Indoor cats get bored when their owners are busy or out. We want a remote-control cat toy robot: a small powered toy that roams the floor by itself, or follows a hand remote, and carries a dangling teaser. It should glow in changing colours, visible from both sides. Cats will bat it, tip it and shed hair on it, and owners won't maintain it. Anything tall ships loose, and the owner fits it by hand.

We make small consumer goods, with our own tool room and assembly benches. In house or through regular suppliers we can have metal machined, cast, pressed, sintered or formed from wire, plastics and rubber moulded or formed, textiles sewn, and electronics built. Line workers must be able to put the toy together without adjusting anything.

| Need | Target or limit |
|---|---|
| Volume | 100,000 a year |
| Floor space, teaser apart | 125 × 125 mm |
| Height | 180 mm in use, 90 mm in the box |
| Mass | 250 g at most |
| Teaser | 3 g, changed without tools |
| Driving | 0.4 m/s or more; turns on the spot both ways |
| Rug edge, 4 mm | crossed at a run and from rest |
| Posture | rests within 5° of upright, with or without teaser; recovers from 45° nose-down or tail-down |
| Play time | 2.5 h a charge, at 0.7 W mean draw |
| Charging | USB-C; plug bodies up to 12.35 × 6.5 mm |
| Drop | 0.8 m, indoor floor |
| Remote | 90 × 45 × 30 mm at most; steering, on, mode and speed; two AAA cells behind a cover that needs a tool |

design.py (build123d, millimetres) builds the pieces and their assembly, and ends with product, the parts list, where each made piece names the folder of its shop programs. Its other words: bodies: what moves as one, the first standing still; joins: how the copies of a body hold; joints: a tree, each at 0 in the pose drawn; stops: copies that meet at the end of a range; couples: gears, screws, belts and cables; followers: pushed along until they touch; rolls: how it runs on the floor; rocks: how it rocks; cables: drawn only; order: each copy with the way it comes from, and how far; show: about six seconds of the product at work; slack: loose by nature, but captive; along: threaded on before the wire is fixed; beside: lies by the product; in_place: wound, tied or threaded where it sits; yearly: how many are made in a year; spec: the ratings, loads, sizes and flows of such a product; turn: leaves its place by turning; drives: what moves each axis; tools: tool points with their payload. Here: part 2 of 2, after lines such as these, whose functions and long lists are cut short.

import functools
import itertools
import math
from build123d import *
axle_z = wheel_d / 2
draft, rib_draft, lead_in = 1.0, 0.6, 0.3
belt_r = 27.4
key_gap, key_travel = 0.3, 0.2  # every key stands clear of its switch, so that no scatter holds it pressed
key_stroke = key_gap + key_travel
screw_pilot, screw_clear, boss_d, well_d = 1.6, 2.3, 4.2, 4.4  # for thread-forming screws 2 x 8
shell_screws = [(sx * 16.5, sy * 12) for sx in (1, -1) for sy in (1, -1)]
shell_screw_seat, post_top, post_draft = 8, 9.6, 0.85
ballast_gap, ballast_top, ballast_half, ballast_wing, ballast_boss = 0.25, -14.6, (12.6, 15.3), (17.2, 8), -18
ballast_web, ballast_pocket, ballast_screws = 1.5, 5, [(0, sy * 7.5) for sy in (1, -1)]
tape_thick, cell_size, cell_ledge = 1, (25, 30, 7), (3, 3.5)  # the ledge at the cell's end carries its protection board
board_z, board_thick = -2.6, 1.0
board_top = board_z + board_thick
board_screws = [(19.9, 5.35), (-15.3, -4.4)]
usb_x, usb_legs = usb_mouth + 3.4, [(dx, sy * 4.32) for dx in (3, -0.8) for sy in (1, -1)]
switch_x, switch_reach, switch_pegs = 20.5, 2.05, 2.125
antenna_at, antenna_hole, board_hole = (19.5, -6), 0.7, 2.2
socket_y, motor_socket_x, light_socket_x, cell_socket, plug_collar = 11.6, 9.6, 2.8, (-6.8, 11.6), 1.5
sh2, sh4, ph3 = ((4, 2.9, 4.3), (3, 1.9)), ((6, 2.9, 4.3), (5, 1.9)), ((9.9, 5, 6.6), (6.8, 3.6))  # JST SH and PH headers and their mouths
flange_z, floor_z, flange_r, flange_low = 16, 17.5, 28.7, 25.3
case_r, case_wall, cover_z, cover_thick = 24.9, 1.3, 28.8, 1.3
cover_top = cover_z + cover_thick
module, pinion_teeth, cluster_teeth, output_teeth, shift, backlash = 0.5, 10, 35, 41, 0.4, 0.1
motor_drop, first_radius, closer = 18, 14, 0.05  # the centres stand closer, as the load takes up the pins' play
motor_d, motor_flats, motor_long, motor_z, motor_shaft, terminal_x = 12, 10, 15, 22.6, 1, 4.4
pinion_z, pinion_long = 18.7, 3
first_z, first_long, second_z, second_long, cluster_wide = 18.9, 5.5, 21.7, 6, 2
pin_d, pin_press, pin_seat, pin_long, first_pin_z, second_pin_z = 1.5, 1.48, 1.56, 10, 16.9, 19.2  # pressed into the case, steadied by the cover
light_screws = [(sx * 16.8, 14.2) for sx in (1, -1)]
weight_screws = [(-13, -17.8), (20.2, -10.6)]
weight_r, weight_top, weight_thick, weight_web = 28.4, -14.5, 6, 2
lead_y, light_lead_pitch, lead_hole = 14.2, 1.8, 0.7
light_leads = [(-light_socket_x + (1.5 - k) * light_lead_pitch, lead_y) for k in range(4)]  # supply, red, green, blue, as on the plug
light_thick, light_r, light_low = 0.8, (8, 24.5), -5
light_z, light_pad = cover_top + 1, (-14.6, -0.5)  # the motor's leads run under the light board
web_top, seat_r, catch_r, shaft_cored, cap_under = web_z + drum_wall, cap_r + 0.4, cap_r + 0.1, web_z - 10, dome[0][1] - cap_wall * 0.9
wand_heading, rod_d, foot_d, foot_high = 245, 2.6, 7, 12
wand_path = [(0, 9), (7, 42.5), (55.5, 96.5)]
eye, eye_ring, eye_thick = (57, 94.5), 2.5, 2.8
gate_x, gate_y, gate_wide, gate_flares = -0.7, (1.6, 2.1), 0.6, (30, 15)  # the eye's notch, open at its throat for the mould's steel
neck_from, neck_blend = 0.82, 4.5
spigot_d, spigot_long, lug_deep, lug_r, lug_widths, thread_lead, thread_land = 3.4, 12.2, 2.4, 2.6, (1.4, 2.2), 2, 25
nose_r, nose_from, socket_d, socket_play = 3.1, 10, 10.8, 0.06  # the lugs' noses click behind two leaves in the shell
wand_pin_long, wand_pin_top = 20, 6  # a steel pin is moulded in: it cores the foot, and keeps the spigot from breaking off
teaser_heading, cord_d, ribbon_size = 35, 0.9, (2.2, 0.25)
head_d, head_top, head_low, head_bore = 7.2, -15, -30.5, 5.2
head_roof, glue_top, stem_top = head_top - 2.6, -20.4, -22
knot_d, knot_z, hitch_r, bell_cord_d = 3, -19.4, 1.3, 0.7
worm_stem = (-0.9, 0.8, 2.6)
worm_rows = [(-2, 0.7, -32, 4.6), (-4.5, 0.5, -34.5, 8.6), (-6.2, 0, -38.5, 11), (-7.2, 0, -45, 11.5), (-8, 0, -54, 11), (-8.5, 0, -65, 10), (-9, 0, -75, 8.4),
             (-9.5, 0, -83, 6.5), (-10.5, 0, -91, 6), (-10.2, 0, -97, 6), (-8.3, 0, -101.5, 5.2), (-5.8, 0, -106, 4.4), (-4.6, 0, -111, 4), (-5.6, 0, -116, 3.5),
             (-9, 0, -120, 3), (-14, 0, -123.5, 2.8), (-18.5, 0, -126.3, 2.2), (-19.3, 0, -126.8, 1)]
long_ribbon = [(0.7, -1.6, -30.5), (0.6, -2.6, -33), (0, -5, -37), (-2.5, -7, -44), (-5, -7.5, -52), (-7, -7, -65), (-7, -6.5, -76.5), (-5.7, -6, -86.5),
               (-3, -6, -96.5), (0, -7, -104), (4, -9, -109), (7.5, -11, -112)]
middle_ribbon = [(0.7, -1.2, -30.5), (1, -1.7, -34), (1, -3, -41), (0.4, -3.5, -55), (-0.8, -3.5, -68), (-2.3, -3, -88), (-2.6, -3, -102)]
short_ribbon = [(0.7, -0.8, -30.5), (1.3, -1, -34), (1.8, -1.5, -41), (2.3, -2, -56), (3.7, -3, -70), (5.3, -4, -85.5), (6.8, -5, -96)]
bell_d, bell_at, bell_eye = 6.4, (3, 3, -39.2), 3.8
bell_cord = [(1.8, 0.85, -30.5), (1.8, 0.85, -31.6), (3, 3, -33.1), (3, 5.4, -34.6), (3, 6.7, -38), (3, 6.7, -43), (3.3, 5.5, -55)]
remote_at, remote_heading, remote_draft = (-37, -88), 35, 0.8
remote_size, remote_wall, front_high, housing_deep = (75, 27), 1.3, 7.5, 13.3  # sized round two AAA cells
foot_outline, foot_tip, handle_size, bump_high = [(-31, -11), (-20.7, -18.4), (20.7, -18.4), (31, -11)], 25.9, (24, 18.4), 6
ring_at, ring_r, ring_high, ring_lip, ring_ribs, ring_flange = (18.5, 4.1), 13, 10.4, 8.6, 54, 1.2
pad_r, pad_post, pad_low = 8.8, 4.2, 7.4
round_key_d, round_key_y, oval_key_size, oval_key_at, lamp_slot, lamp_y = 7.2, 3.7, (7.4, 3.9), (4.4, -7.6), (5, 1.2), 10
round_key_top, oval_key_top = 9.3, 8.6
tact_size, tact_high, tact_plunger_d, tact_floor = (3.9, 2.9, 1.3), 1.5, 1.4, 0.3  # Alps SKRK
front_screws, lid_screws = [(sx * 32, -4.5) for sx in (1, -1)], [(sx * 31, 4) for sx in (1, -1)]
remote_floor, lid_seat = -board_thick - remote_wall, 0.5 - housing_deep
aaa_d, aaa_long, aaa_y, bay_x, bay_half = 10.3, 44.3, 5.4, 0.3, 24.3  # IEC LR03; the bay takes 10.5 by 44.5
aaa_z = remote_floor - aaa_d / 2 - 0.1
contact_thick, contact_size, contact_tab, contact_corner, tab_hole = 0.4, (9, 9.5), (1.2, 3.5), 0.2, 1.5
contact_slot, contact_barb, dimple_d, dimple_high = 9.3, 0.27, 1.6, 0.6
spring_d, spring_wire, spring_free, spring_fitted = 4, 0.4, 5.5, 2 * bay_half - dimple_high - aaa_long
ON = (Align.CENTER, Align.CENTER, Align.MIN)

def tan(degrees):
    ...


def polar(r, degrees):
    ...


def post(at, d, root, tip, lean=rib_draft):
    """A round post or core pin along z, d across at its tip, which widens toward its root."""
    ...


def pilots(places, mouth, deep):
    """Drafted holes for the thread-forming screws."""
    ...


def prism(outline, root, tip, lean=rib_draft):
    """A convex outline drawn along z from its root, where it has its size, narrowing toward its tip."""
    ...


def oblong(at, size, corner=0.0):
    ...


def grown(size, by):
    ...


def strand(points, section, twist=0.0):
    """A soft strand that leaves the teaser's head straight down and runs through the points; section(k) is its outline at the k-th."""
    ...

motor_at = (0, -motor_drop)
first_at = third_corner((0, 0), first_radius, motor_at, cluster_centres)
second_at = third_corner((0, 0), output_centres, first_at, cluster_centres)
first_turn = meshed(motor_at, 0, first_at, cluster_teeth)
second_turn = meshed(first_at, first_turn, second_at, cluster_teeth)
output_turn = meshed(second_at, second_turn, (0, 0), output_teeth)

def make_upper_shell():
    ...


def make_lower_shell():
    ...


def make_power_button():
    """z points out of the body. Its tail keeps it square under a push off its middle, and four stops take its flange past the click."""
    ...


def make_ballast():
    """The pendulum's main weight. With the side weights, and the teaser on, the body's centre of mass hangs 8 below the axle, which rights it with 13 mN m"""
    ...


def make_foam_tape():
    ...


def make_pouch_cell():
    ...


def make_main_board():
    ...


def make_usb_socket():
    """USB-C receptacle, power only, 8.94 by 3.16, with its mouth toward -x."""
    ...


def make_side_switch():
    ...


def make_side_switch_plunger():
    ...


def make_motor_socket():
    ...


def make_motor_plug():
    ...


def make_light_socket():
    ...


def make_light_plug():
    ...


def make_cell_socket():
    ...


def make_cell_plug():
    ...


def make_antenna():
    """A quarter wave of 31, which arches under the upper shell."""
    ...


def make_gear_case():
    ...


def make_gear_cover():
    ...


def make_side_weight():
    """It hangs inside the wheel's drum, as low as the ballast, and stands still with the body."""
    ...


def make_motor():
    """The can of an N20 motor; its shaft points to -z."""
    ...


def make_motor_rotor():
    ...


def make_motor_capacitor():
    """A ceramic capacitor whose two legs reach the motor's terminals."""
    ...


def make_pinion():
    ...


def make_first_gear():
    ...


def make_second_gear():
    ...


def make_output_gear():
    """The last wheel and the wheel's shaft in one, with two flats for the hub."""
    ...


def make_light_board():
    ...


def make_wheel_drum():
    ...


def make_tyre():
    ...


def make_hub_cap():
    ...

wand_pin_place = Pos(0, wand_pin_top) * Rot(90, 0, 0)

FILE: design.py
def make_wand():
    with BuildPart() as part:
        with BuildLine(mode=Mode.PRIVATE):
            first = TangentArc(*wand_path[:2], tangent=(0, 1))
            last = TangentArc(*wand_path[1:], tangent=first % 1)
        with BuildSketch(Plane.XZ.offset(-wand_path[0][1])):
            Circle(rod_d / 2)
        sweep(path=Wire([first, last.trim(0, neck_from)]))
        with BuildSketch():
            with BuildLine():
                Polyline((rod_d / 2 - 0.2, foot_high + 2), (0, foot_high + 2), (0, 0), (foot_d / 2 - 0.5, 0))
                ThreePointArc((foot_d / 2 - 0.5, 0), (foot_d / 2, 1), (foot_d / 2 - 0.15, 2.2))
                ThreePointArc((foot_d / 2 - 0.15, 2.2), (2, 7), (rod_d / 2 + 0.2, foot_high))
                Line((rod_d / 2 + 0.2, foot_high), (rod_d / 2 - 0.2, foot_high + 2))
            make_face()
        revolve(axis=Axis.Y)
        with BuildPart() as head:  # the eye and its neck, rounded all over
            with BuildSketch() as outline:
                trace(last.trim(neck_from, 1), rod_d + 0.08)
                with Locations(eye):
                    Circle(eye_ring + eye_thick / 2)
                for corner in outline.vertices().sort_by(Axis.X)[-2:]:
                    fillet(outline.vertices().sort_by_distance(corner)[0], neck_blend)
                with Locations(eye):
                    Circle(eye_ring - eye_thick / 2, mode=Mode.SUBTRACT)
            extrude(amount=rod_d / 2 + 0.04, both=True)
            rims = head.faces().filter_by(Axis.Z).edges()
            fillet(rims.filter_by(lambda e: math.dist(tuple(e @ 0.5)[:2], tuple(last @ neck_from)[:2]) > 0.1), rod_d / 2)
        with BuildSketch(Plane.XY.shift_origin((*eye, 0))):  # the notch lies behind the eye's beak, off the line of a pull; the loop passes its throat at 5 to 10 N
            (low, high), near, far = gate_y, gate_x - gate_wide / 2, gate_x + gate_wide / 2
            inner, outer = 0.7 * tan(gate_flares[0]), 2.5 * tan(gate_flares[1])
            Polygon((0.02 + eye_thick / 2 - eye_ring, 0), (far + inner, low - 0.7), (far, low), (far, high), (far + outer, high + 2.5), (near - outer, high + 2.5), (near, high), (near, low), align=None)
        extrude(amount=rod_d, both=True, mode=Mode.SUBTRACT)
        with BuildSketch():  # the spigot
            Polygon((0, 0), (0, -spigot_long), (spigot_d / 2 - lead_in, -spigot_long), (spigot_d / 2, lead_in - spigot_long), (spigot_d / 2, 0), align=None)
        revolve(axis=Axis.Y)
        with BuildPart():  # its two lugs, each with a nose at its end
            with BuildSketch():
                Polygon((0, -lug_deep), (0, -spigot_long), (nose_r - 0.6, -spigot_long), (nose_r, 0.6 - spigot_long), (nose_r, -nose_from), (lug_r, 1 - nose_from), (lug_r, -lug_deep), align=None)
            revolve(axis=Axis.Y)
            with BuildSketch(Plane.XZ):
                for wide, way in zip(lug_widths, (Align.MIN, Align.MAX)):
                    Rectangle(nose_r + 1, wide, align=(way, Align.CENTER))
            extrude(amount=spigot_long, mode=Mode.INTERSECT)
        add(wand_pin_place * make_wand_pin(), mode=Mode.SUBTRACT)
    return part.part


loop_r = eye_thick / 2 + cord_d / 2 + 0.03
loop_neck = cord_d / 2 + 0.03


def make_teaser_loop():
    with BuildPart() as part:
        with BuildLine(Plane.YZ) as path:
            CenterArc((0, -eye_ring), loop_r, 0, 180)
            for sx in (1, -1):
                Spline((sx * loop_r, -eye_ring), (sx * loop_neck, head_top + 1), tangents=((0, -1), (0, -1)))
                Line((sx * loop_neck, head_top + 1), (sx * loop_neck, knot_z))
        with BuildSketch(Plane.XY.offset(knot_z)), Locations((0, loop_neck)):
            Circle(cord_d / 2)
        sweep(path=path.line)
        with Locations((0, 0, knot_z)):  # both ends are tied in one knot, which can't pass the head's hole
            Sphere(knot_d / 2)
    return part.part


def head_room():
    return post((0, 0), head_bore - 0.25, head_low, head_roof)


def make_teaser_head():
    with BuildPart() as part:
        add(post((0, 0), head_d - 0.2, head_low, head_top, 0.5))
        fillet(part.edges().sort_by(Axis.Z)[-1], 2.4)
        add(head_room(), mode=Mode.SUBTRACT)
        Cylinder(1, 40, mode=Mode.SUBTRACT)
    return part.part


def stem(outline, at, top=stem_top):
    """The straight end of a strand, which is glued in the head."""
    return Solid.extrude(Face(outline).translate((*at[:2], head_low)), (0, 0, top - head_low))


def make_worm():
    rows = [(*worm_stem[:2], head_low, worm_stem[2]), *worm_rows]
    with BuildPart() as part:
        add(strand([row[:3] for row in rows], lambda k: Wire.make_circle(rows[k][3] / 2)))
        add(stem(Wire.make_circle(worm_stem[2] / 2), worm_stem))
    return part.part


def ribbon(points, twist=0):
    with BuildPart() as part:
        add(strand(points, lambda k: Wire.make_rect(*ribbon_size), twist))
        add(stem(Wire.make_rect(*ribbon_size), points[0]))
    return part.part


def make_long_ribbon():
    return ribbon(long_ribbon, 85)


def make_middle_ribbon():
    return ribbon(middle_ribbon)


def make_short_ribbon():
    return ribbon(short_ribbon)


def make_bell_cord():
    hitch_z, (x, y, _) = head_roof - bell_cord_d / 2, bell_cord[0]
    inward = hitch_r / math.hypot(x, y)
    with BuildPart() as part:
        with BuildLine() as path:
            FilletPolyline((x * inward, y * inward, hitch_z - 0.1), (x, y, knot_z + 0.5), *bell_cord[1:], radius=1.2)
        with BuildSketch(Plane(path.line @ 0, z_dir=path.line % 0)):
            Circle(bell_cord_d / 2 - 0.02)
        sweep(path=path.line)
        with Locations((0, 0, hitch_z)):  # it is hitched round the teaser's loop above the knot, so no glue carries the bell
            Torus(hitch_r, bell_cord_d / 2)
        with Locations(Vector(bell_at) + (0, 0, bell_eye + 1.25)):  # the knot's loop through the bell's eye
            Torus(1, 0.28, rotation=(0, 90, 0))
    return part.part


def make_bell():
    with BuildPart() as part:
        Sphere(bell_d / 2)
        with Locations((0, 0, bell_eye)):
            Torus(0.85, 0.28, rotation=(90, 0, 90))
        Sphere(bell_d / 2 - 0.25, mode=Mode.SUBTRACT)
        with Locations((0, 0, -bell_d / 2)):
            Box(0.7, bell_d, 4, mode=Mode.SUBTRACT)
    return part.part


def make_glue_plug():
    """Hot melt that holds the worm and the ribbons in the head, and sets the knot"""
    with BuildPart() as part:
        add(head_room())
        split(bisect_by=Plane.XY.offset(glue_top), keep=Keep.BOTTOM)
        add(stem(Wire.make_circle(worm_stem[2] / 2), worm_stem), mode=Mode.SUBTRACT)
        add(stem(Wire.make_circle(bell_cord_d / 2), bell_cord[0], glue_top), mode=Mode.SUBTRACT)
        add([stem(Wire.make_rect(*ribbon_size), points[0]) for points in (long_ribbon, middle_ribbon, short_ribbon)], mode=Mode.SUBTRACT)
        with Locations((0, 0, knot_z)):
            Sphere(knot_d / 2, mode=Mode.SUBTRACT)
    return part.part


# ---------------------------------------------------------------- remote
ring_centres = [(sx * ring_at[0], ring_at[1]) for sx in (-1, 1)]
oval_centres = [(sx * oval_key_at[0], oval_key_at[1]) for sx in (-1, 1)]
pad_places = [(ring_centres[0], 0), (ring_centres[0], 180), (ring_centres[1], 90), (ring_centres[1], -90)]  # forward, back, left, right
tact_places = [((x + polar(pad_post, turn + 90)[0], y + polar(pad_post, turn + 90)[1]), turn) for (x, y), turn in pad_places]
tact_places += [(at, 0) for at in ((0, round_key_y), *oval_centres)]
face_under = front_high - remote_wall
tab_holes = [(bay_x - bay_half - contact_thick / 2, sy * aaa_y) for sy in (1, -1)]


def remote_outline(inset=0.0):
    return oblong((0, 0), grown(remote_size, -inset), 99)


def key_holes():
    with BuildSketch() as sketch:
        with Locations((0, round_key_y)):
            Circle(round_key_d / 2 + 0.15)
        with Locations(oval_centres):
            SlotOverall(*grown(oval_key_size, 0.15))
        with Locations((0, lamp_y)):
            SlotOverall(*lamp_slot)
    return sketch.sketch


def make_remote_front():
    with BuildPart() as part:
        add(prism(remote_outline(), 0, front_high, draft))
        fillet(part.faces().sort_by(Axis.Z)[-1].edges(), 1.4)
        with BuildPart(mode=Mode.SUBTRACT):
            add(prism(remote_outline(remote_wall), 0, face_under, draft))
            with BuildPart(mode=Mode.SUBTRACT):  # collars that press on the rings' flanges, with their keys, and the screw bosses
                add([post(at, 2 * ring_r + 2.5, front_high, ring_flange) for at in ring_centres])
                add([post(at, boss_d, front_high, 0) for at in front_screws])
                with Locations([(x, y - ring_r - 0.7, 0.2) for x, y in ring_centres]):
                    Box(1.6, 1, 2, align=ON)
        add([post(at, 2 * ring_r + 0.2, front_high + 1, -1) for at in ring_centres], mode=Mode.SUBTRACT)
        add([prism(oblong((x + math.copysign(0.4, x), 13), (20.9, 5)), front_high, 0) for x, y in ring_centres], mode=Mode.SUBTRACT)  # blunt horns
        add(pilots(front_screws, 0, face_under + 0.3), mode=Mode.SUBTRACT)
        extrude(key_holes().translate((0, 0, face_under)), 2, mode=Mode.SUBTRACT)
    return part.part


def make_pad_ring():
    opening, top = pad_r + 0.15, ring_high
    with BuildPart() as part:
        with BuildSketch(Plane.XZ):
            Polygon((ring_r, 0), (ring_r - 0.08, top - 2.3), (ring_r - 1.7, top - 0.5), (ring_r - 2.1, top - 0.5), (ring_r - 2.3, top), (opening + 0.3, top),
                    (opening, top - 0.3), (opening, ring_lip), (ring_r - 2.2, ring_lip), (ring_r - 1.3, ring_lip - 1), (ring_r - 1.22, 0), align=None)
        revolve(axis=Axis.Z)
        with Locations((0, 0, top - 1.4)), PolarLocations(ring_r - 0.85, ring_ribs):
            Box(0.4, 0.6, 3, rotation=(0, -42, 0), mode=Mode.SUBTRACT)
        with BuildSketch():  # the flange under the front's collar, with its notch
            Circle(ring_r + 1.1)
            with Locations((0, 3)):
                Rectangle(40, 20, align=(Align.CENTER, Align.MIN), mode=Mode.SUBTRACT)
            with Locations((0, -ring_r - 1), *[(sx * (front_screws[0][0] - ring_at[0]), front_screws[0][1] - ring_at[1]) for sx in (1, -1)]):
                Rectangle(1.8, 2, mode=Mode.SUBTRACT)
            with Locations([(sx * (front_screws[0][0] - ring_at[0]), front_screws[0][1] - ring_at[1]) for sx in (1, -1)]):
                Circle(boss_d / 2 + 0.3, mode=Mode.SUBTRACT)
            Circle(ring_r - 0.5, mode=Mode.SUBTRACT)
        extrude(amount=ring_flange)
        with Locations([(sx * (tab_holes[1][0] + ring_at[0]), tab_holes[1][1] - ring_at[1]) for sx in (1, -1)]):  # room for a contact's solder
            Cylinder(tab_hole / 2 + 0.5, 0.5, align=ON, mode=Mode.SUBTRACT)
        with Locations((0, 0, ring_lip - 1.7)), PolarLocations(ring_r - 2.3, 4, start_angle=45):  # ribs that keep the pads from turning
            Box(2.6, 1, 1.9, align=ON)
    return part.part


def make_pad_key():
    """Half a steering pad; its arrow points to +y."""
    low, top = pad_low, ring_high + 0.5
    with BuildPart() as part:
        with BuildSketch(Plane.XZ):
            with BuildLine():
                Polyline((0, top), (0, low), (pad_r + 1.2, low), (pad_r + 1.2, ring_lip), (pad_r, ring_lip), (pad_r - 0.03, top - 0.7))
                TangentArc((0, top), (pad_r - 0.03, top - 0.7), tangent=(1, 0))
            make_face()
        revolve(axis=Axis.Z)
        split(bisect_by=Plane.XZ.offset(-0.1), keep=Keep.BOTTOM)
        with BuildSketch(Plane.XY.offset(low)):
            Circle(pad_r - 1.2)
            with Locations((0, 1.3)):
                Rectangle(20, 20, align=(Align.CENTER, Align.MAX), mode=Mode.SUBTRACT)
        extrude(amount=1.5, mode=Mode.SUBTRACT)
        with Locations((0, 0, low)), PolarLocations(pad_r + 1.4, 2, start_angle=45, angular_range=180):
            Box(2, 1.3, ring_lip - low, align=ON, mode=Mode.SUBTRACT)
        add(post((0, pad_post), 2, low + 1.6, tact_high + key_gap))
        with BuildSketch(Plane.XY.offset(top - 0.6)), Locations((0, 2.9)):
            RegularPolygon(2.5, 3, rotation=90, align=(Align.CENTER, Align.MIN))
        extrude(amount=0.75)
    return part.part


def small_key(outline, lug, top, blend):
    """A key cap that stands in a hole of the front, trapped by two lugs."""
    low = face_under - 1
    with BuildPart() as part:
        add(prism(outline, low, top, 0.5))
        fillet(part.faces().sort_by(Axis.Z)[-1].edges(), blend)
        extrude(oblong((0, 0), lug, 0.5).translate((0, 0, low)), 1)
        add(prism(offset(outline, -1.1), low, top - 1.7, draft), mode=Mode.SUBTRACT)
        add(post((0, 0), 1.9, top - 1.5, tact_high + key_gap))
    return part.part


def make_round_key():
    return small_key(Sketch([Face(Wire.make_circle(round_key_d / 2))]), (3, round_key_d + 1.8), round_key_top, 1.7)


def make_oval_key():
    return small_key(oblong((0, 0), oval_key_size, 99), (3, oval_key_size[1] + 1.6), oval_key_top, 0.9)


def make_tact_switch():
    with BuildPart() as part:
        Box(*tact_size, align=ON)
        with Locations((0, 0, tact_floor)):
            Cylinder(tact_plunger_d / 2 + 0.03, 1, align=ON, mode=Mode.SUBTRACT)
    return part.part


def make_tact_plunger():
    with BuildPart() as part:
        with Locations((0, 0, tact_floor + key_travel)):
            Cylinder(tact_plunger_d / 2, tact_high - tact_floor - key_travel, align=ON)
    return part.part


def remote_board_outline():
    return remote_outline(remote_wall + 0.4)


def make_remote_board():
    with BuildPart() as part:
        with BuildSketch():
            add(remote_board_outline())
            with Locations(front_screws):
                Circle(board_hole / 2, mode=Mode.SUBTRACT)
            with Locations(tab_holes):
                Circle(tab_hole / 2, mode=Mode.SUBTRACT)
        extrude(amount=board_thick)
    return part.part


def foot_sketch(inset=0.0):
    with BuildSketch() as sketch:
        Polygon(*foot_outline, (foot_outline[-1][0], -5), (foot_outline[0][0], -5), align=None)
        fillet(sketch.vertices().group_by(Axis.Y)[0], 5)
        if inset:
            offset(amount=-inset, kind=Kind.INTERSECTION)
    return sketch.sketch


def back_outlines(inset=0.0):
    return [remote_outline(inset), foot_sketch(inset)]


def foot_and_handle(inset=0.0):
    """The two bumps that stand forward below and above the front, that far under their faces."""
    handle = oblong((0, handle_size[1] - 6), grown((handle_size[0], 12), -inset), 3.2 - inset)
    with BuildPart() as part:
        add([prism(outline, remote_floor, bump_high - inset, remote_draft) for outline in (foot_sketch(inset), handle)])
        fillet(part.faces().group_by(Axis.Z)[-1].edges(), 1.8 - inset)
        add(prism(remote_outline(-0.2 - inset), bump_high + 1, remote_floor if inset else 0), mode=Mode.SUBTRACT)
        add([post(at, 2 * (ring_r + 0.15 + inset), bump_high + 1, remote_floor if inset else 0) for at in ring_centres], mode=Mode.SUBTRACT)
        add([prism(oblong((sx * (foot_tip + 5), -13), (10, 10)), bump_high + 1, 0) for sx in (1, -1)], mode=Mode.SUBTRACT)  # blunt tips
    return part.part


def make_remote_housing():
    plate_back, top = bay_half + contact_thick, remote_floor - contact_size[1]
    with BuildPart() as part:
        add([prism(outline, remote_floor, -housing_deep, remote_draft) for outline in back_outlines()])
        add([prism(outline, -housing_deep, remote_floor, remote_draft) for outline in back_outlines(remote_wall)], mode=Mode.SUBTRACT)
        add(prism(remote_outline(), remote_floor, 0))
        add([post(at, 2 * ring_r, remote_floor, 0) for at in ring_centres])
        add(foot_and_handle())
        add(foot_and_handle(remote_wall + 0.1), mode=Mode.SUBTRACT)
        extrude(remote_outline(remote_wall + 0.25), -board_thick, mode=Mode.SUBTRACT)
        rib = lambda x, y, size, tip=top: prism(oblong((bay_x + x, y), size), remote_floor, tip, 0.5)
        slot_end = aaa_y + contact_slot / 2
        for sx in (1, -1):  # end walls with the contacts' slots, and cradles for the cells
            add(rib(sx * (plate_back + 0.7), 0, (1.4, 2 * slot_end + 2.6)))
            for sy in (1, -1):
                add([rib(sx * (bay_half - 0.64), sy * (slot_end + 0.25), (1.08, 2.5)), rib(sx * bay_half, sy * (slot_end + 0.7), (2, 1.4))])
            with BuildPart():
                add(rib(sx * 12, 0, (1.2, 2 * aaa_y + aaa_d + 2.5), aaa_z + 2.2))
                with Locations((0, aaa_y, aaa_z), (0, -aaa_y, aaa_z)):
                    Cylinder(aaa_d / 2 + 0.05, 40, rotation=(0, 90, 0), mode=Mode.SUBTRACT)
        add([rib(0.64 - bay_half, 0, (1.08, 3.4)), rib(-bay_half, 0, (2, 2 * aaa_y - contact_slot))])
        add([post(at, boss_d, remote_floor, lid_seat + remote_wall) for at in lid_screws])
        add(pilots(lid_screws, lid_seat + remote_wall, 8), mode=Mode.SUBTRACT)
        with BuildSketch(Plane.XY.offset(remote_floor)):
            with Locations(front_screws):
                Circle(screw_clear / 2)
            with Locations([(x + 0.35, y) for x, y in tab_holes]):
                Rectangle(1.2, 2)
        extrude(amount=remote_wall, mode=Mode.SUBTRACT)
    return part.part


def make_battery_lid():
    """The remote's back"""
    with BuildPart() as part:
        with BuildSketch(Plane.XY.offset(-housing_deep)):
            add(back_outlines(0.15))
        extrude(amount=-remote_wall)
        with BuildSketch(Plane.XY.offset(-housing_deep)):
            add(back_outlines(remote_wall + 0.12))
            add(back_outlines(remote_wall + 1.12), mode=Mode.SUBTRACT)
        extrude(amount=1)
        add([post(at, well_d + 2.4, -housing_deep, lid_seat + remote_wall, draft) for at in lid_screws])
        add([post(at, well_d, -housing_deep - remote_wall, lid_seat, draft) for at in lid_screws], mode=Mode.SUBTRACT)
        with Locations([(*at, lid_seat) for at in lid_screws]):
            Cylinder(screw_clear / 2, remote_wall, align=ON, mode=Mode.SUBTRACT)
    return part.part


def contact_corners(cells):
    """The outline of a plate for cells at these places, with a barb on each side that bites into its slot. A single plate has a solder tab."""
    half, tab = max(cells) + contact_size[0] / 2, contact_tab[0] / 2
    side = [(half, -contact_size[1]), (half, -3.2), (half + contact_barb, -3), (half + contact_barb, -2.5), (half, -1), (half, 0)]
    side += [(tab, 0), (tab, contact_tab[1])] if len(cells) == 1 else []
    return side + [(-x, y) for x, y in reversed(side)]


contact_cells, link_cells, dimple_y = [0], [aaa_y, -aaa_y], aaa_z - remote_floor


def cell_contact(cells):
    """x runs across the cell and y toward the board, from the edge that stands on the floor. A dimple meets the cell's nub, or centres the spring."""
    with BuildPart() as part:
        with BuildSketch() as sketch:
            Polygon(*contact_corners(cells), align=None)
            fillet(sketch.vertices(), contact_corner)
        extrude(amount=contact_thick)
        for z, mode in ((contact_thick, Mode.ADD), (0, Mode.SUBTRACT)):
            add([post((x, dimple_y), dimple_d, z, z + dimple_high, 45) for x in cells], mode=mode)
    return part.part


def make_contact_plate():
    return cell_contact(contact_cells)


def make_link_plate():
    return cell_contact(link_cells)


def make_contact_spring():
    with BuildPart() as part:
        Cylinder(spring_d / 2, spring_fitted, align=ON)
        Cylinder(spring_d / 2 - spring_wire, spring_fitted, align=ON, mode=Mode.SUBTRACT)
    return part.part


# ---------------------------------------------------------------- standard parts
def make_screw():
    with BuildPart() as part:
        with BuildSketch(Plane.XZ):
            Polygon((0, -8), (0.2, -8), (1, -6.4), (1, 0), (1.9, 0), (1.9, 0.96), (1.3, 1.66), (0, 1.66), align=None)
        revolve(axis=Axis.Z)
        with Locations((0, 0, 0.8)), PolarLocations(0, 2, angular_range=180):
            Box(2, 0.45, 1, align=ON, mode=Mode.SUBTRACT)
    return part.part


def dowel(long):
    with BuildPart() as part:
        Cylinder(pin_d / 2, long, align=ON)
        chamfer(part.edges().filter_by(GeomType.CIRCLE), 0.15)
    return part.part


def make_gear_pin():
    return dowel(pin_long)


def make_wand_pin():
    return dowel(wand_pin_long)


def make_aaa_cell():
    with BuildPart() as part:
        Cylinder(aaa_d / 2, aaa_long - 1.2, align=ON)
        chamfer(part.edges().filter_by(GeomType.CIRCLE), 0.45)
        Cylinder(1.85, aaa_long, align=ON)
    return part.part


# ---------------------------------------------------------------- places
body = Location((0, 0, axle_z))
sides = [body * Plane(x_dir=(-sy, 0, 0), origin=(0, 0, 0), z_dir=(0, sy, 0)).location for sy in (1, -1)]  # left, right
wheels = [side * Rot(0, 0, output_turn) for side in sides]
board_face = body * Pos(0, 0, board_top)
board_halves = [board_face * Rot(0, 0, turn) for turn in (0, 180)]
wand = body * Pos(0, 0, belt_r) * Rot(0, 0, wand_heading) * Rot(90, 0, 0)
eye_at = (wand * Pos(*eye)).position
teaser = Pos(eye_at) * Rot(0, 0, teaser_heading)
remote = Pos(*remote_at, 0) * Rot(0, 0, remote_heading) * Rot(90 - remote_draft, 0, 0) * Pos(0, -foot_outline[1][1], -remote_floor)
bay = remote * Pos(bay_x, 0)
cell_ends = [bay * Pos(sx * bay_half, sx * aaa_y, aaa_z) * Rot(0, -sx * 90, 0) for sx in (1, -1)]  # where each spring stands on its plate

if __name__ == "__main__":
    screw, gear_pin, pad_key, oval_key, pad_ring = make_screw(), make_gear_pin(), make_pad_key(), make_oval_key(), make_pad_ring()
    gear_case, gear_cover, motor, rotor, capacitor = make_gear_case(), make_gear_cover(), make_motor(), make_motor_rotor(), make_motor_capacitor()
    pinion, first_gear, second_gear, output_gear = make_pinion(), make_first_gear(), make_second_gear(), make_output_gear()
    side_weight, light_board, drum, tyre, hub_cap = make_side_weight(), make_light_board(), make_wheel_drum(), make_tyre(), make_hub_cap()
    motor_socket, motor_plug, light_socket, light_plug = make_motor_socket(), make_motor_plug(), make_light_socket(), make_light_plug()
    tact, plunger, contact, spring, aaa = make_tact_switch(), make_tact_plunger(), make_contact_plate(), make_contact_spring(), make_aaa_cell()
    assembly = Compound(children=[
        body * make_lower_shell(),  # Lower shell-1
        body * make_upper_shell(),  # Upper shell-1
        *[body * Pos(*at, shell_screw_seat) * Rot(180, 0, 0) * screw for at in shell_screws],  # Shell screw
        body * Plane.YZ.location * make_power_button(),  # Power button-1
        body * make_ballast(),  # Ballast-1
        *[body * Pos(*at, ballast_boss + ballast_web) * screw for at in ballast_screws],  # Ballast screw
        body * Pos(0, 0, ballast_top) * make_foam_tape(),  # Foam tape-1
        body * Pos(0, 0, ballast_top + tape_thick) * make_pouch_cell(),  # Pouch cell-1
        body * Pos(0, 0, board_z) * make_main_board(),  # Main board-1
        *[board_face * Pos(*at) * screw for at in board_screws],  # Board screw
        board_face * Pos(usb_x, 0) * make_usb_socket(),  # USB socket-1
        board_face * Pos(switch_x, 0) * make_side_switch(),  # Power switch-1
        board_face * Pos(switch_x, 0) * make_side_switch_plunger(),  # Power switch plunger-1
        board_face * Pos(*antenna_at) * make_antenna(),  # Antenna-1
        *[half * Pos(motor_socket_x, socket_y) * motor_socket for half in board_halves],  # Motor socket
        *[half * Pos(motor_socket_x, socket_y) * motor_plug for half in board_halves],  # Motor plug
        *[half * Pos(light_socket_x, socket_y) * light_socket for half in board_halves],  # Light socket
        *[half * Pos(light_socket_x, socket_y) * light_plug for half in board_halves],  # Light plug
        board_face * Pos(*cell_socket) * make_cell_socket(),  # Cell socket-1
        board_face * Pos(*cell_socket) * make_cell_plug(),  # Cell plug-1
        *[side * gear_case for side in sides],  # Gear case
        *[side * gear_cover for side in sides],  # Gear cover
        *[side * Pos(*at, z) * gear_pin for side in sides for at, z in ((first_at, first_pin_z), (second_at, second_pin_z))],  # Gear pin
        *[side * Pos(*motor_at, motor_z) * motor for side in sides],  # Motor
        *[side * Pos(*motor_at, motor_z) * rotor for side in sides],  # Motor rotor
        *[side * Pos(*motor_at, motor_z + motor_long + 2) * capacitor for side in sides],  # Motor capacitor
        *[side * Pos(*motor_at, pinion_z) * pinion for side in sides],  # Pinion
        *[side * Pos(*first_at, first_z) * Rot(0, 0, first_turn) * first_gear for side in sides],  # First gear
        *[side * Pos(*second_at, second_z) * Rot(0, 0, second_turn) * second_gear for side in sides],  # Second gear
        *[wheel * output_gear for wheel in wheels],  # Output gear
        *[side * Pos(0, 0, cover_top) * side_weight for side in sides],  # Side weight
        *[side * Pos(0, 0, light_z) * light_board for side in sides],  # Light board
        *[side * Pos(*at, z) * screw for side in sides for places, z in ((weight_screws, cover_top + weight_web), (light_screws, light_z + light_thick)) for at in places],  # Cover screw
        *[wheel * drum for wheel in wheels],  # Wheel drum
        *[wheel * tyre for wheel in wheels],  # Tyre
        *[wheel * Pos(0, 0, web_top) * screw for wheel in wheels],  # Wheel screw
        *[wheel * hub_cap for wheel in wheels],  # Hub cap
        wand * make_wand(),  # Wand-1
        wand * wand_pin_place * make_wand_pin(),  # Wand pin-1
        Pos(eye_at) * Rot(0, 0, wand_heading) * make_teaser_loop(),  # Teaser loop-1
        teaser * make_teaser_head(),  # Teaser head-1
        teaser * make_glue_plug(),  # Glue plug-1
        teaser * make_worm(),  # Worm-1
        teaser * make_long_ribbon(),  # Long ribbon-1
        teaser * make_middle_ribbon(),  # Middle ribbon-1
        teaser * make_short_ribbon(),  # Short ribbon-1
        teaser * make_bell_cord(),  # Bell cord-1
        teaser * Pos(bell_at) * make_bell(),  # Bell-1
        remote * make_remote_housing(),  # Remote housing-1
        remote * make_remote_front(),  # Remote front-1
        remote * make_battery_lid(),  # Battery lid-1
        remote * Pos(0, 0, -board_thick) * make_remote_board(),  # Remote board-1
        *[remote * Pos(*at) * pad_ring for at in ring_centres],  # Pad ring
        *[remote * Pos(*at) * Rot(0, 0, turn) * pad_key for at, turn in pad_places],  # Pad key
        remote * Pos(0, round_key_y) * make_round_key(),  # Round key-1
        *[remote * Pos(*at) * oval_key for at in oval_centres],  # Oval key
        *[remote * Pos(*at) * Rot(0, 0, turn) * tact for at, turn in tact_places],  # Key switch
        *[remote * Pos(*at) * plunger for at, turn in tact_places],  # Key switch plunger
        *[bay * Pos(-bay_half - contact_thick, y, remote_floor) * Plane.YZ.location * contact for x, y in tab_holes],  # Contact plate
        bay * Rot(0, 0, 180) * Pos(-bay_half - contact_thick, 0, remote_floor) * Plane.YZ.location * make_link_plate(),  # Link plate-1
        *[end * spring for end in cell_ends],  # Contact spring
        *[end * Pos(0, 0, spring_fitted) * aaa for end in cell_ends],  # Remote cell
        *[remote * Pos(*at, remote_floor) * Rot(180, 0, 0) * screw for at in front_screws],  # Remote screw
        *[remote * Pos(*at, lid_seat) * Rot(180, 0, 0) * screw for at in lid_screws],  # Lid screw
    ])


def copies(name, count):
    return [f"{name}-{k + 1}" for k in range(count)]


def spot(place, *point):
    return list((place * Pos(*point)).position)


def way(place, *direction):
    return list((Vector(spot(place, *direction)) - place.position).normalized())


def lead(place, d, colour, *points):
    return {"d": d, "finish": f"{colour} plastic", "through": [["chassis", spot(place, *point), way(place, *heading)] for point, heading in points]}


def made(folder, material, finish, **more):
    return {"folder": folder, "material": material, "finish": finish, **more}


def bought(name, material, finish, grams, **more):
    return {"bought": name, "material": material, "finish": finish, "grams": grams, **more}


def put(names, place, *direction, travel=40):
    return {"put": names if isinstance(names, list) else [names], "from": way(place, *direction), "travel": travel}


white, mint, ribbon_mint, glow = "#f4f4f6 plastic", "#a6e3e0 plastic", "#74cfc0 plastic", "#b2f58a translucent plastic"
hands = ["left", "right"]
keys = ["forward key", "back key", "left key", "right key", "on key", "mode key", "speed key"]
key_caps = [*copies("Pad key", 4), "Round key-1", *copies("Oval key", 2)]
stages = [("second gear", "Second gear", second_at, output_teeth), ("first gear", "First gear", first_at, cluster_teeth), ("rotor", "Pinion", motor_at, cluster_teeth)]
screw_names = ["Shell screw", "Ballast screw", "Board screw", "Cover screw", "Wheel screw", "Remote screw", "Lid screw"]
strands = ["Teaser loop-1", "Worm-1", "Long ribbon-1", "Middle ribbon-1", "Short ribbon-1", "Bell cord-1"]
headers = [("Motor", 1), ("Motor", 2), ("Light", 1), ("Light", 2), ("Cell", 1)]
remote_copies = ["Remote housing-1", "Remote front-1", "Battery lid-1", "Remote board-1", *copies("Pad ring", 2), *key_caps, *copies("Key switch", 7),
                 *copies("Key switch plunger", 7), *copies("Contact plate", 2), "Link plate-1", *copies("Contact spring", 2), *copies("Remote cell", 2),
                 *copies("Remote screw", 2), *copies("Lid screw", 2)]
n20 = "brushed DC motor N20, 12 x 10 x 15, 3.7 V, 10000 rpm, 0.23 A rated, 0.71 A stalled, knurled shaft"
side_tact, top_tact = "tact switch Alps SKRTLAE010, side push, 12 V 50 mA, 1.6 N", "tact switch Alps SKRK, 12 V 50 mA, 1.6 N"
INWARD, OUTWARD, DOWN, UP = (0, 0, -1), (0, 0, 1), (0, -1, 0), (0, 1, 0)
plug_top, terminal_z = board_top + sh2[0][2] + plug_collar, motor_z + motor_long + 2


def into_plug(x, bend=3.1):
    """A lead's way out of the duct and down into its plug. Its loop, 34 long, lets the plug be mated while the gearbox still waits beside the shell."""
    low, turn = plug_top + bend, 2.5
    return (((x, lead_y, floor_z + 0.5), INWARD), ((x, lead_y, flange_z - 0.2), INWARD), ((x, low + 2 * bend, turn), INWARD), ((x, low + bend, turn - bend), DOWN),
            ((x, low, turn), OUTWARD), ((x, low, socket_y - bend), OUTWARD), ((x, plug_top, socket_y), DOWN))


def motor_lead(side, sx):
    """From a terminal down the cup's side, along the cover under the light board, and into the duct."""
    x, flat = sx * 0.5 - motor_socket_x, cover_top + 0.5
    over_cup = [((0.5, -13, terminal_z), (-1, 0.15, 0)), ((-5, -11.8, terminal_z), (-1, 0.3, -0.1))] if sx > 0 else [((-6.8, -13.8, terminal_z), (-1, 0.8, -0.1))]
    start = [((sx * terminal_x, 0.75 - motor_drop, terminal_z), UP), *over_cup]
    return lead(side, 0.8, "red" if sx > 0 else "black", *start, ((x + 0.6, -10.5, flat + 4.5), (-0.2, 0.2, -1)), ((x, light_low - 1, flat), UP),
                ((x, lead_y - 2.6, flat), UP), ((x, lead_y + 0.4, flat - 3), INWARD), *into_plug(x))


def light_lead(side, k):
    return lead(side, 0.8, ("white", "red", "green", "blue")[k], ((*light_leads[k], light_z), INWARD), ((*light_leads[k], cover_z - 1), INWARD), *into_plug(1.5 - k - light_socket_x))


def cell_lead(k, colour):
    """From the protection board at the cell's end, over the cell's top, and up through the main board's cut-out."""
    x, y, top = -cell_size[0] / 2, 6.3 - k * 1.1, board_top + ph3[0][2] + plug_collar
    start, end, low = -8 + k * 1.1, cell_size[1] / 2 - 1.3, ballast_top + tape_thick
    over = low + cell_size[2] + 1.4
    return lead(body, 1, colour, ((start, end, low + cell_ledge[1]), (0, 0, 1)), ((start, end - 3.2, over), (0, -1, 0)), ((x, y, over), (-1, 0, 0)),
                ((x - 4, y, over + 4), (0, 0, 1)), ((x - 4, y, top + 1), (0, 0, 1)),
                ((x + 0.8 + k, (y + cell_socket[1]) / 2 - 0.8, top + 6.5 + k * 1.1), (1, 0.55, 0)), ((cell_socket[0] + 2 * k, cell_socket[1], top), (0, 0, -1)))

def gearbox_steps(n, side):
    outside = lambda names: put(names, side, 0, 0, 1, travel=30)
    return [{"group": f"drive motor {n}", "steps": [{"put": [f"Motor-{n}", f"Motor rotor-{n}"]}, put(f"Pinion-{n}", side, 0, 0, -1, travel=10)]},
            {"group": f"gearbox {n}", "steps": [
                {"put": [f"Gear case-{n}"]}, outside([f"Gear pin-{2 * n - 1}", f"Gear pin-{2 * n}"]), outside(f"First gear-{n}"), outside(f"@drive motor {n}"),
                outside(f"Second gear-{n}"), outside(f"Output gear-{n}"), outside(f"Gear cover-{n}"), outside(f"Side weight-{n}"),
                outside([f"Cover screw-{4 * n - k}" for k in (3, 2)]), outside(f"Motor capacitor-{n}"),
                outside(f"Light board-{n}"), outside([f"Cover screw-{4 * n - k}" for k in (1, 0)])]}]  # first the motor's plug, then the light board's, goes through the duct


def wheel_steps(n, side):
    return [{"group": f"wheel {n}", "steps": [{"put": [f"Wheel drum-{n}"]}, put(f"Tyre-{n}", side, 0, 0, -1, travel=30)]},
            *(put(name, side, 0, 0, 1, travel=30) for name in (f"@wheel {n}", f"Wheel screw-{n}", f"Hub cap-{n}"))]


above = lambda names, travel=60: put(names, body, 0, 0, 1, travel=travel)
from_front, from_back = (lambda names: put(names, remote, 0, 0, 1, travel=20)), (lambda names: put(names, remote, 0, 0, -1, travel=20))

product = {
    "name": "Remote-control two-wheeled cat toy robot",
    "yearly": 100000,
    "pieces": {
        "Upper shell": made("upper_shell", "ABS", white),
        "Lower shell": made("lower_shell", "ABS", white),
        "Power button": made("power_button", "ABS", white),
        "Ballast": made("ballast", "sintered steel", "zinc steel"),
        "Side weight": made("side_weight", "sintered steel", "zinc steel"),
        "Main board": made("main_board", "FR4", "green"),
        "Gear case": made("gear_case", "ABS", "#e4e4f0 plastic"),
        "Gear cover": made("gear_cover", "ABS", "#e4e4f0 plastic"),
        "Pinion": made("pinion", "acetal (POM)", "white plastic"),
        "First gear": made("first_gear", "PA6", "#efe8d0 plastic"),
        "Second gear": made("second_gear", "acetal (POM)", "white plastic"),
        "Output gear": made("output_gear", "PA6", "#efe8d0 plastic"),
        "Light board": made("light_board", "FR4", "white"),
        "Wheel drum": made("wheel_drum", "PC", glow),
        "Tyre": made("tyre", "TPE", glow),
        "Hub cap": made("hub_cap", "ABS", mint),
        "Wand": made("wand", "PA6", mint),
        "Teaser head": made("teaser_head", "ABS", white),
        "Remote front": made("remote_front", "ABS", white),
        "Remote housing": made("remote_housing", "ABS", mint),
        "Battery lid": made("battery_lid", "ABS", mint),
        "Pad ring": made("pad_ring", "ABS", mint),
        "Pad key": made("pad_key", "ABS", white),
        "Round key": made("round_key", "ABS", mint),
        "Oval key": made("oval_key", "ABS", mint),
        "Remote board": made("remote_board", "FR4", "green"),
        "Contact plate": made("contact_plate", "steel DC01", "nickel"),
        "Link plate": made("link_plate", "steel DC01", "nickel"),
        "Contact spring": made("contact_spring", "spring steel", "nickel"),
        **{name: {"bought": "TAPPING 2x8"} for name in screw_names},
        "Gear pin": {"bought": "ISO2338 1.5x10"},
        "Wand pin": {"bought": "ISO2338 1.5x20"},
        "Remote cell": {"bought": "CELL AAA"},
        "Motor": bought(n20, "steel", "zinc steel", 3.8),
        "Motor rotor": bought(n20, "steel", "copper", 1.4),
        "Motor capacitor": bought("ceramic capacitor 100 nF 50 V, motor suppression", "ceramic", "#d8a030 plastic", 0.1),
        "Pouch cell": bought("lithium polymer pouch cell 702528, 3.7 V 0.5 Ah, 30 long with its protection board and thermistor", "aluminium", "aluminium", 10.5),
        "Foam tape": bought("insulating double-sided foam tape 1 mm", "foam", "black rubber", 0.1),
        "USB socket": bought("USB-C receptacle GCT USB4125, 6 pins, 5 V 3 A", "stainless steel 304", "stainless steel", 0.6),
        "Power switch": bought(side_tact, "PA6", "black plastic", 0.1),
        "Power switch plunger": bought(side_tact, "PA6", "black plastic", 0.01),
        "Key switch": bought(top_tact, "PA6", "stainless steel", 0.04),
        "Key switch plunger": bought(top_tact, "PA6", "black plastic", 0.01),
        "Antenna": bought("insulated antenna wire, 31 mm, 2.4 GHz", "copper", "yellow plastic", 0.05),
        "Motor socket": bought("JST SH header BM02B-SRSS-TB, 1 A", "PA6", "#eee8d8 plastic", 0.06),
        "Motor plug": bought("JST SH plug SHR-02V-S-B, keyed, 1 A", "PA6", "white plastic", 0.04),
        "Light socket": bought("JST SH header BM04B-SRSS-TB, 1 A", "PA6", "#eee8d8 plastic", 0.08),
        "Light plug": bought("JST SH plug SHR-04V-S-B, keyed, 1 A", "PA6", "white plastic", 0.06),
        "Cell socket": bought("JST PH header B3B-PH-SM4-TB, 2 A", "PA6", "#eee8d8 plastic", 0.3),
        "Cell plug": bought("JST PH plug PHR-3, keyed, 2 A", "PA6", "white plastic", 0.15),
        "Teaser loop": bought("nylon cord 0.9 mm, 60 long, knotted", "fabric", "white fabric", 0.03),
        "Glue plug": bought("hot-melt glue", "EVA", "white plastic", 0.2),
        "Worm": bought("plush worm tail, 120 long", "fabric", "#eeedf5 fabric", 0.9),
        **{f"{which} ribbon": bought(f"satin ribbon 2.2 mm, {long} long", "fabric", ribbon_mint, 0.04) for which, long in (("Long", 96), ("Middle", 80), ("Short", 75))},
        "Bell cord": bought("silver tinsel cord 0.7 mm, 60 long", "fabric", "#606068 fabric", 0.02),
        "Bell": bought("jingle bell 6 mm", "steel", "chrome", 0.3),
    },
    "bodies": {
        "chassis": ["Lower shell-1"],
        **{f"{hand} wheel": [f"{name}-{n}" for name in ("Output gear", "Wheel drum", "Tyre", "Wheel screw", "Hub cap")] for n, hand in enumerate(hands, 1)},
        **{f"{hand} {stage}": [f"{name}-{n}"] + [f"Motor rotor-{n}"] * (stage == "rotor") for n, hand in enumerate(hands, 1) for stage, name, at, teeth in stages},
        "power button": ["Power button-1"],
        "power switch": ["Power switch plunger-1"],
        "teaser": ["Teaser head-1", "Glue plug-1", *strands, "Bell-1"],
        **{key: [cap] for key, cap in zip(keys, key_caps)},
        **{f"{key} switch": [f"Key switch plunger-{n}"] for n, key in enumerate(keys, 1)},
    },
    "joins": [
        *([f"Pinion-{n}", f"Motor rotor-{n}", "press"] for n in (1, 2)),
        *([f"Gear pin-{k}", f"Gear case-{(k + 1) // 2}", "press"] for k in range(1, 5)),
        *([f"Motor capacitor-{n}", f"Motor-{n}", "solder"] for n in (1, 2)),
        *([f"Tyre-{n}", f"Wheel drum-{n}", "press"] for n in (1, 2)),  # stretched by 2% over the ridge, which lies in its groove
        *([f"Hub cap-{n}", f"Wheel drum-{n}", "snap"] for n in (1, 2)),
        ["Foam tape-1", "Ballast-1", "glue"], ["Pouch cell-1", "Foam tape-1", "glue"],
        *([name, "Main board-1", "solder"] for name in ("USB socket-1", "Power switch-1", "Antenna-1", *(f"{kind} socket-{n}" for kind, n in headers))),
        *([f"{kind} plug-{n}", f"{kind} socket-{n}", "press"] for kind, n in headers),  # their friction locks, which part by hand
        ["Wand-1", "Wand pin-1", "overmould"],
        ["Wand-1", "Upper shell-1", "snap"],  # the leaves' click at the end of its thread
        *([name, "Glue plug-1", "glue"] for name in ("Teaser head-1", *strands)),
        ["Bell cord-1", "Teaser loop-1", "tie"],
        ["Bell cord-1", "Bell-1", "linked"],  # knotted through the bell's eye
        *([name, "Remote board-1", "solder"] for name in (*copies("Key switch", 7), *copies("Contact plate", 2))),
        *([name, "Remote housing-1", "press"] for name in (*copies("Contact plate", 2), "Link plate-1")),  # by their barbs
        ["Contact spring-1", "Link plate-1", "solder"], ["Contact spring-2", "Contact plate-2", "solder"],
    ],
    "joints": [
        *({"name": f"{hand} wheel", "type": "hinge", "on": "chassis", "moves": f"{hand} wheel", "at": spot(side, 0, 0, cover_top), "axis": [0, 1, 0]} for hand, side in zip(hands, sides)),
        *({"name": f"{hand} {stage}", "type": "hinge", "on": "chassis", "moves": f"{hand} {stage}", "at": spot(side, *at, motor_z), "axis": [0, 1, 0]}
          for hand, side in zip(hands, sides) for stage, name, at, teeth in stages),
        *({"name": name, "type": "slide", "on": "chassis", "moves": name, "at": spot(body, belt_r, 0, 0), "axis": [-1, 0, 0], "range": [0, travel]}
          for name, travel in (("power button", key_stroke), ("power switch", key_travel))),
        {"name": "teaser", "type": "ball", "on": "chassis", "moves": "teaser", "at": spot(teaser, 0, 0, loop_r - eye_ring), "axis": [0, 0, 1], "slack": True},
        # The keys slide in the remote's front and rings, and the pad halves also tilt a little
        *({"name": name, "type": "slide", "on": "chassis", "moves": name, "at": spot(remote, *at, tact_high), "axis": way(remote, 0, 0, -1), "range": [0, travel]}
          for key, (at, turn) in zip(keys, tact_places) for name, travel in ((key, key_stroke), (f"{key} switch", key_travel))),
    ],
    "stops": [
        {"joint": "power switch", "at": key_travel, "between": ["Power switch plunger-1", "Power switch-1"]},
        {"joint": "power button", "at": 0, "between": ["Power button-1", "Lower shell-1"]},
        *({"joint": key, "at": key_stroke, "between": [cap, f"Key switch-{n}"]} for n, (key, cap) in enumerate(zip(keys, key_caps), 1)),
        *({"joint": key, "at": 0, "between": [cap, f"Pad ring-{n // 2 + 1}" if n < 4 else "Remote front-1"]} for n, (key, cap) in enumerate(zip(keys, key_caps))),
    ],
    "followers": [{"joint": "power switch", "between": ["Power switch plunger-1", "Power button-1"], "toward": -1},
                  *({"joint": f"{key} switch", "between": [f"Key switch plunger-{n}", cap], "toward": -1} for n, (key, cap) in enumerate(zip(keys, key_caps), 1))],
    "couples": [{"follows": f"{hand} {stage}", "drive": f"{hand} {before}", "ratio": -teeth / pinion_teeth, "between": [f"{name}-{n}", f"{wheel}-{n}"]}
                for n, hand in enumerate(hands, 1) for (stage, name, at, teeth), (before, wheel, *_) in zip(stages, [("wheel", "Output gear"), *stages])],
    # Each drive gives 122 mN m an ampere above 0.04 A idle: rated at 0.14 A and 0.5 m/s, peak at the bridge's limit. The speed is the free one, 0.66 m/s.
    # In a spin the two torques cancel in the body, and all of them is used. Straight ahead the pendulum takes their sum, 13 mN m at most, so the controller
    # ramps every start and stop over 1.5 s, and eases off when the tilt sensor reads over 15 degrees: the body stays within 25, and within 45 if it runs into a wall.
    # A pitch that stays at that limit is an obstacle, from which it backs away.
    "drives": [{"joint": f"{hand} wheel", "by": [f"Motor-{n}", f"Motor rotor-{n}"], "rated": 0.012, "peak": 0.037, "speed": 1170} for n, hand in enumerate(hands, 1)],
    "tools": [{"on": "Wand-1", "at": list(eye_at), "payload_kg": 0.003}],
    "rolls": {"along": [1, 0, 0], "wheels": [["left wheel", "Tyre-1"], ["right wheel", "Tyre-2"]]},
    # The body pitches about the axle, 25 degrees in driving and further under a paw, where the soft teaser trails on the floor
    "rocks": {"axis": [0, 1, 0], "centre": [0, 0, axle_z], "range": [-60, 60]},
    "beside": remote_copies,
    # Rails: VBUS, 5 V 0.5 A, from the USB-C socket to the charger. VBAT, 3.7 V, 0.9 A at the peak, from the protected cell by two 26 AWG leads and a 2 A plug;
    #   the third lead is the thermistor's. +3V0, 20 mA, from the regulator to the radio controller and the tilt sensor (LSM6DS3, on its I2C lines).
    #   Remote: 3 V, 15 mA, from two AAA cells by plates that are soldered into its board.
    # Motors: one H-bridge of the DRV8833C each (1 A at the peak), two 28 AWG leads and a 1 A plug. Its shunt limits it to 0.36 A, 0.7 W in a jammed motor; a jam of 2 s stops it.
    # Lights: three transistors switch red, green and blue; four leads run to each light board. No lead crosses a moving joint.
    # Stop: the power button resets the controller, as its watchdog does, and that puts the bridges to sleep with no firmware. On loss of signal it ramps down first,
    #   and it doesn't drive while it charges. There are no brakes, encoders or fans.
    "cables": [*(motor_lead(side, sx) for side in sides for sx in (1, -1)), *(light_lead(side, k) for side in sides for k in range(4)),
               cell_lead(-1, "red"), cell_lead(0, "black"), cell_lead(1, "yellow")],
    "order": [
        *gearbox_steps(1, sides[0]), *gearbox_steps(2, sides[1]),
        {"group": "electronics", "steps": [{"put": ["Main board-1"]}, above(["USB socket-1", "Antenna-1", *(f"{kind} socket-{n}" for kind, n in headers)], 10),
                                           above(["Power switch-1", "Power switch plunger-1"], 10)]},
        {"put": ["Lower shell-1"]}, above("Ballast-1"), above(copies("Ballast screw", 2)), above("Foam tape-1"), above("Pouch cell-1"), above("Power button-1"),
        above("@electronics"), above(copies("Board screw", 2)),
        above([f"{kind} plug-{n}" for kind, n in headers]),  # the sockets stand open, and each gearbox waits beside the shell on its leads
        above("@gearbox 1"), above("@gearbox 2"), above("Upper shell-1"), put(copies("Shell screw", 4), body, 0, 0, -1, travel=45),
        *wheel_steps(1, sides[0]), *wheel_steps(2, sides[1]),
        {"group": "wand", "steps": [{"put": ["Wand pin-1"]}, above("Wand-1", 25)]},  # the wand is moulded round its pin
        {**above("@wand", 17), "turn": {"at": spot(body, 0, 0, belt_r), "axis": [0, 0, 1], "angle": 90}},  # the buyer screws it in
        # The teaser is knotted and glued up on the bench, and the buyer pulls its loop through the eye's notch
        put("Teaser head-1", body, 0, 0, -1, travel=20), {"put": ["Teaser loop-1"], "in_place": "threaded"},
        put("Worm-1", body, 0, 0, -1, travel=10), *({"put": [name], "in_place": "threaded"} for name in strands[2:5]), put("Bell-1", teaser, 1, 0, 0, travel=8),
        {"put": ["Bell cord-1"], "in_place": "threaded"}, {"put": ["Glue plug-1"], "in_place": "poured"},
        {"group": "remote face", "steps": [{"put": ["Remote front-1"]}, from_back(copies("Pad ring", 2)), from_back(key_caps[0::2]), from_back(key_caps[1::2])]},
        {"group": "remote electronics", "steps": [{"put": ["Remote board-1"]}, *(from_front([f"Key switch-{n}", f"Key switch plunger-{n}"]) for n in range(1, 8))]},
        {"group": "link contact", "steps": [{"put": ["Link plate-1"]}, put("Contact spring-1", remote, -1, 0, 0, travel=5)]},
        {"group": "minus contact", "steps": [{"put": ["Contact plate-2"]}, put("Contact spring-2", remote, 1, 0, 0, travel=5)]},
        {"group": "remote", "steps": [{"put": ["Remote housing-1"]}, from_back("Contact plate-1"), from_back("@minus contact"), from_back("@link contact"),
                                      from_front("@remote electronics"), from_front("@remote face"), from_back(copies("Remote screw", 2)),
                                      from_back(copies("Remote cell", 2)), from_back("Battery lid-1"), from_back(copies("Lid screw", 2))]},
        put("@remote", remote, 0, 0, 1, travel=30),
    ],
    "show": [
        {"move": {"power button": key_stroke}, "seconds": 0.2},
        {"light": True, "move": {"power button": 0, "back key": key_stroke}, "seconds": 0.3},
        {"move": {"roll": -120, "rock": 6, "teaser.tilt": -10}, "seconds": 1.4},
        {"move": {"back key": 0, "forward key": key_stroke, "rock": 0, "teaser.tilt": 0}, "seconds": 0.4},
        {"move": {"roll": 180, "teaser.tilt": 8}, "seconds": 2.2},
        {"move": {"forward key": 0, "roll": 200, "rock": 7, "teaser.tilt": -12}, "seconds": 0.5},
        {"move": {"rock": 0, "teaser.tilt": 6}, "seconds": 0.6},
        {"move": {"teaser.tilt": 0}, "seconds": 0.4},
    ],
    "spec": {"grams": 200, "volts": 3.7, "watts": 0.7, "run_hours": 2.5, "use": "toy, indoor", "drop_mm": 800},
}
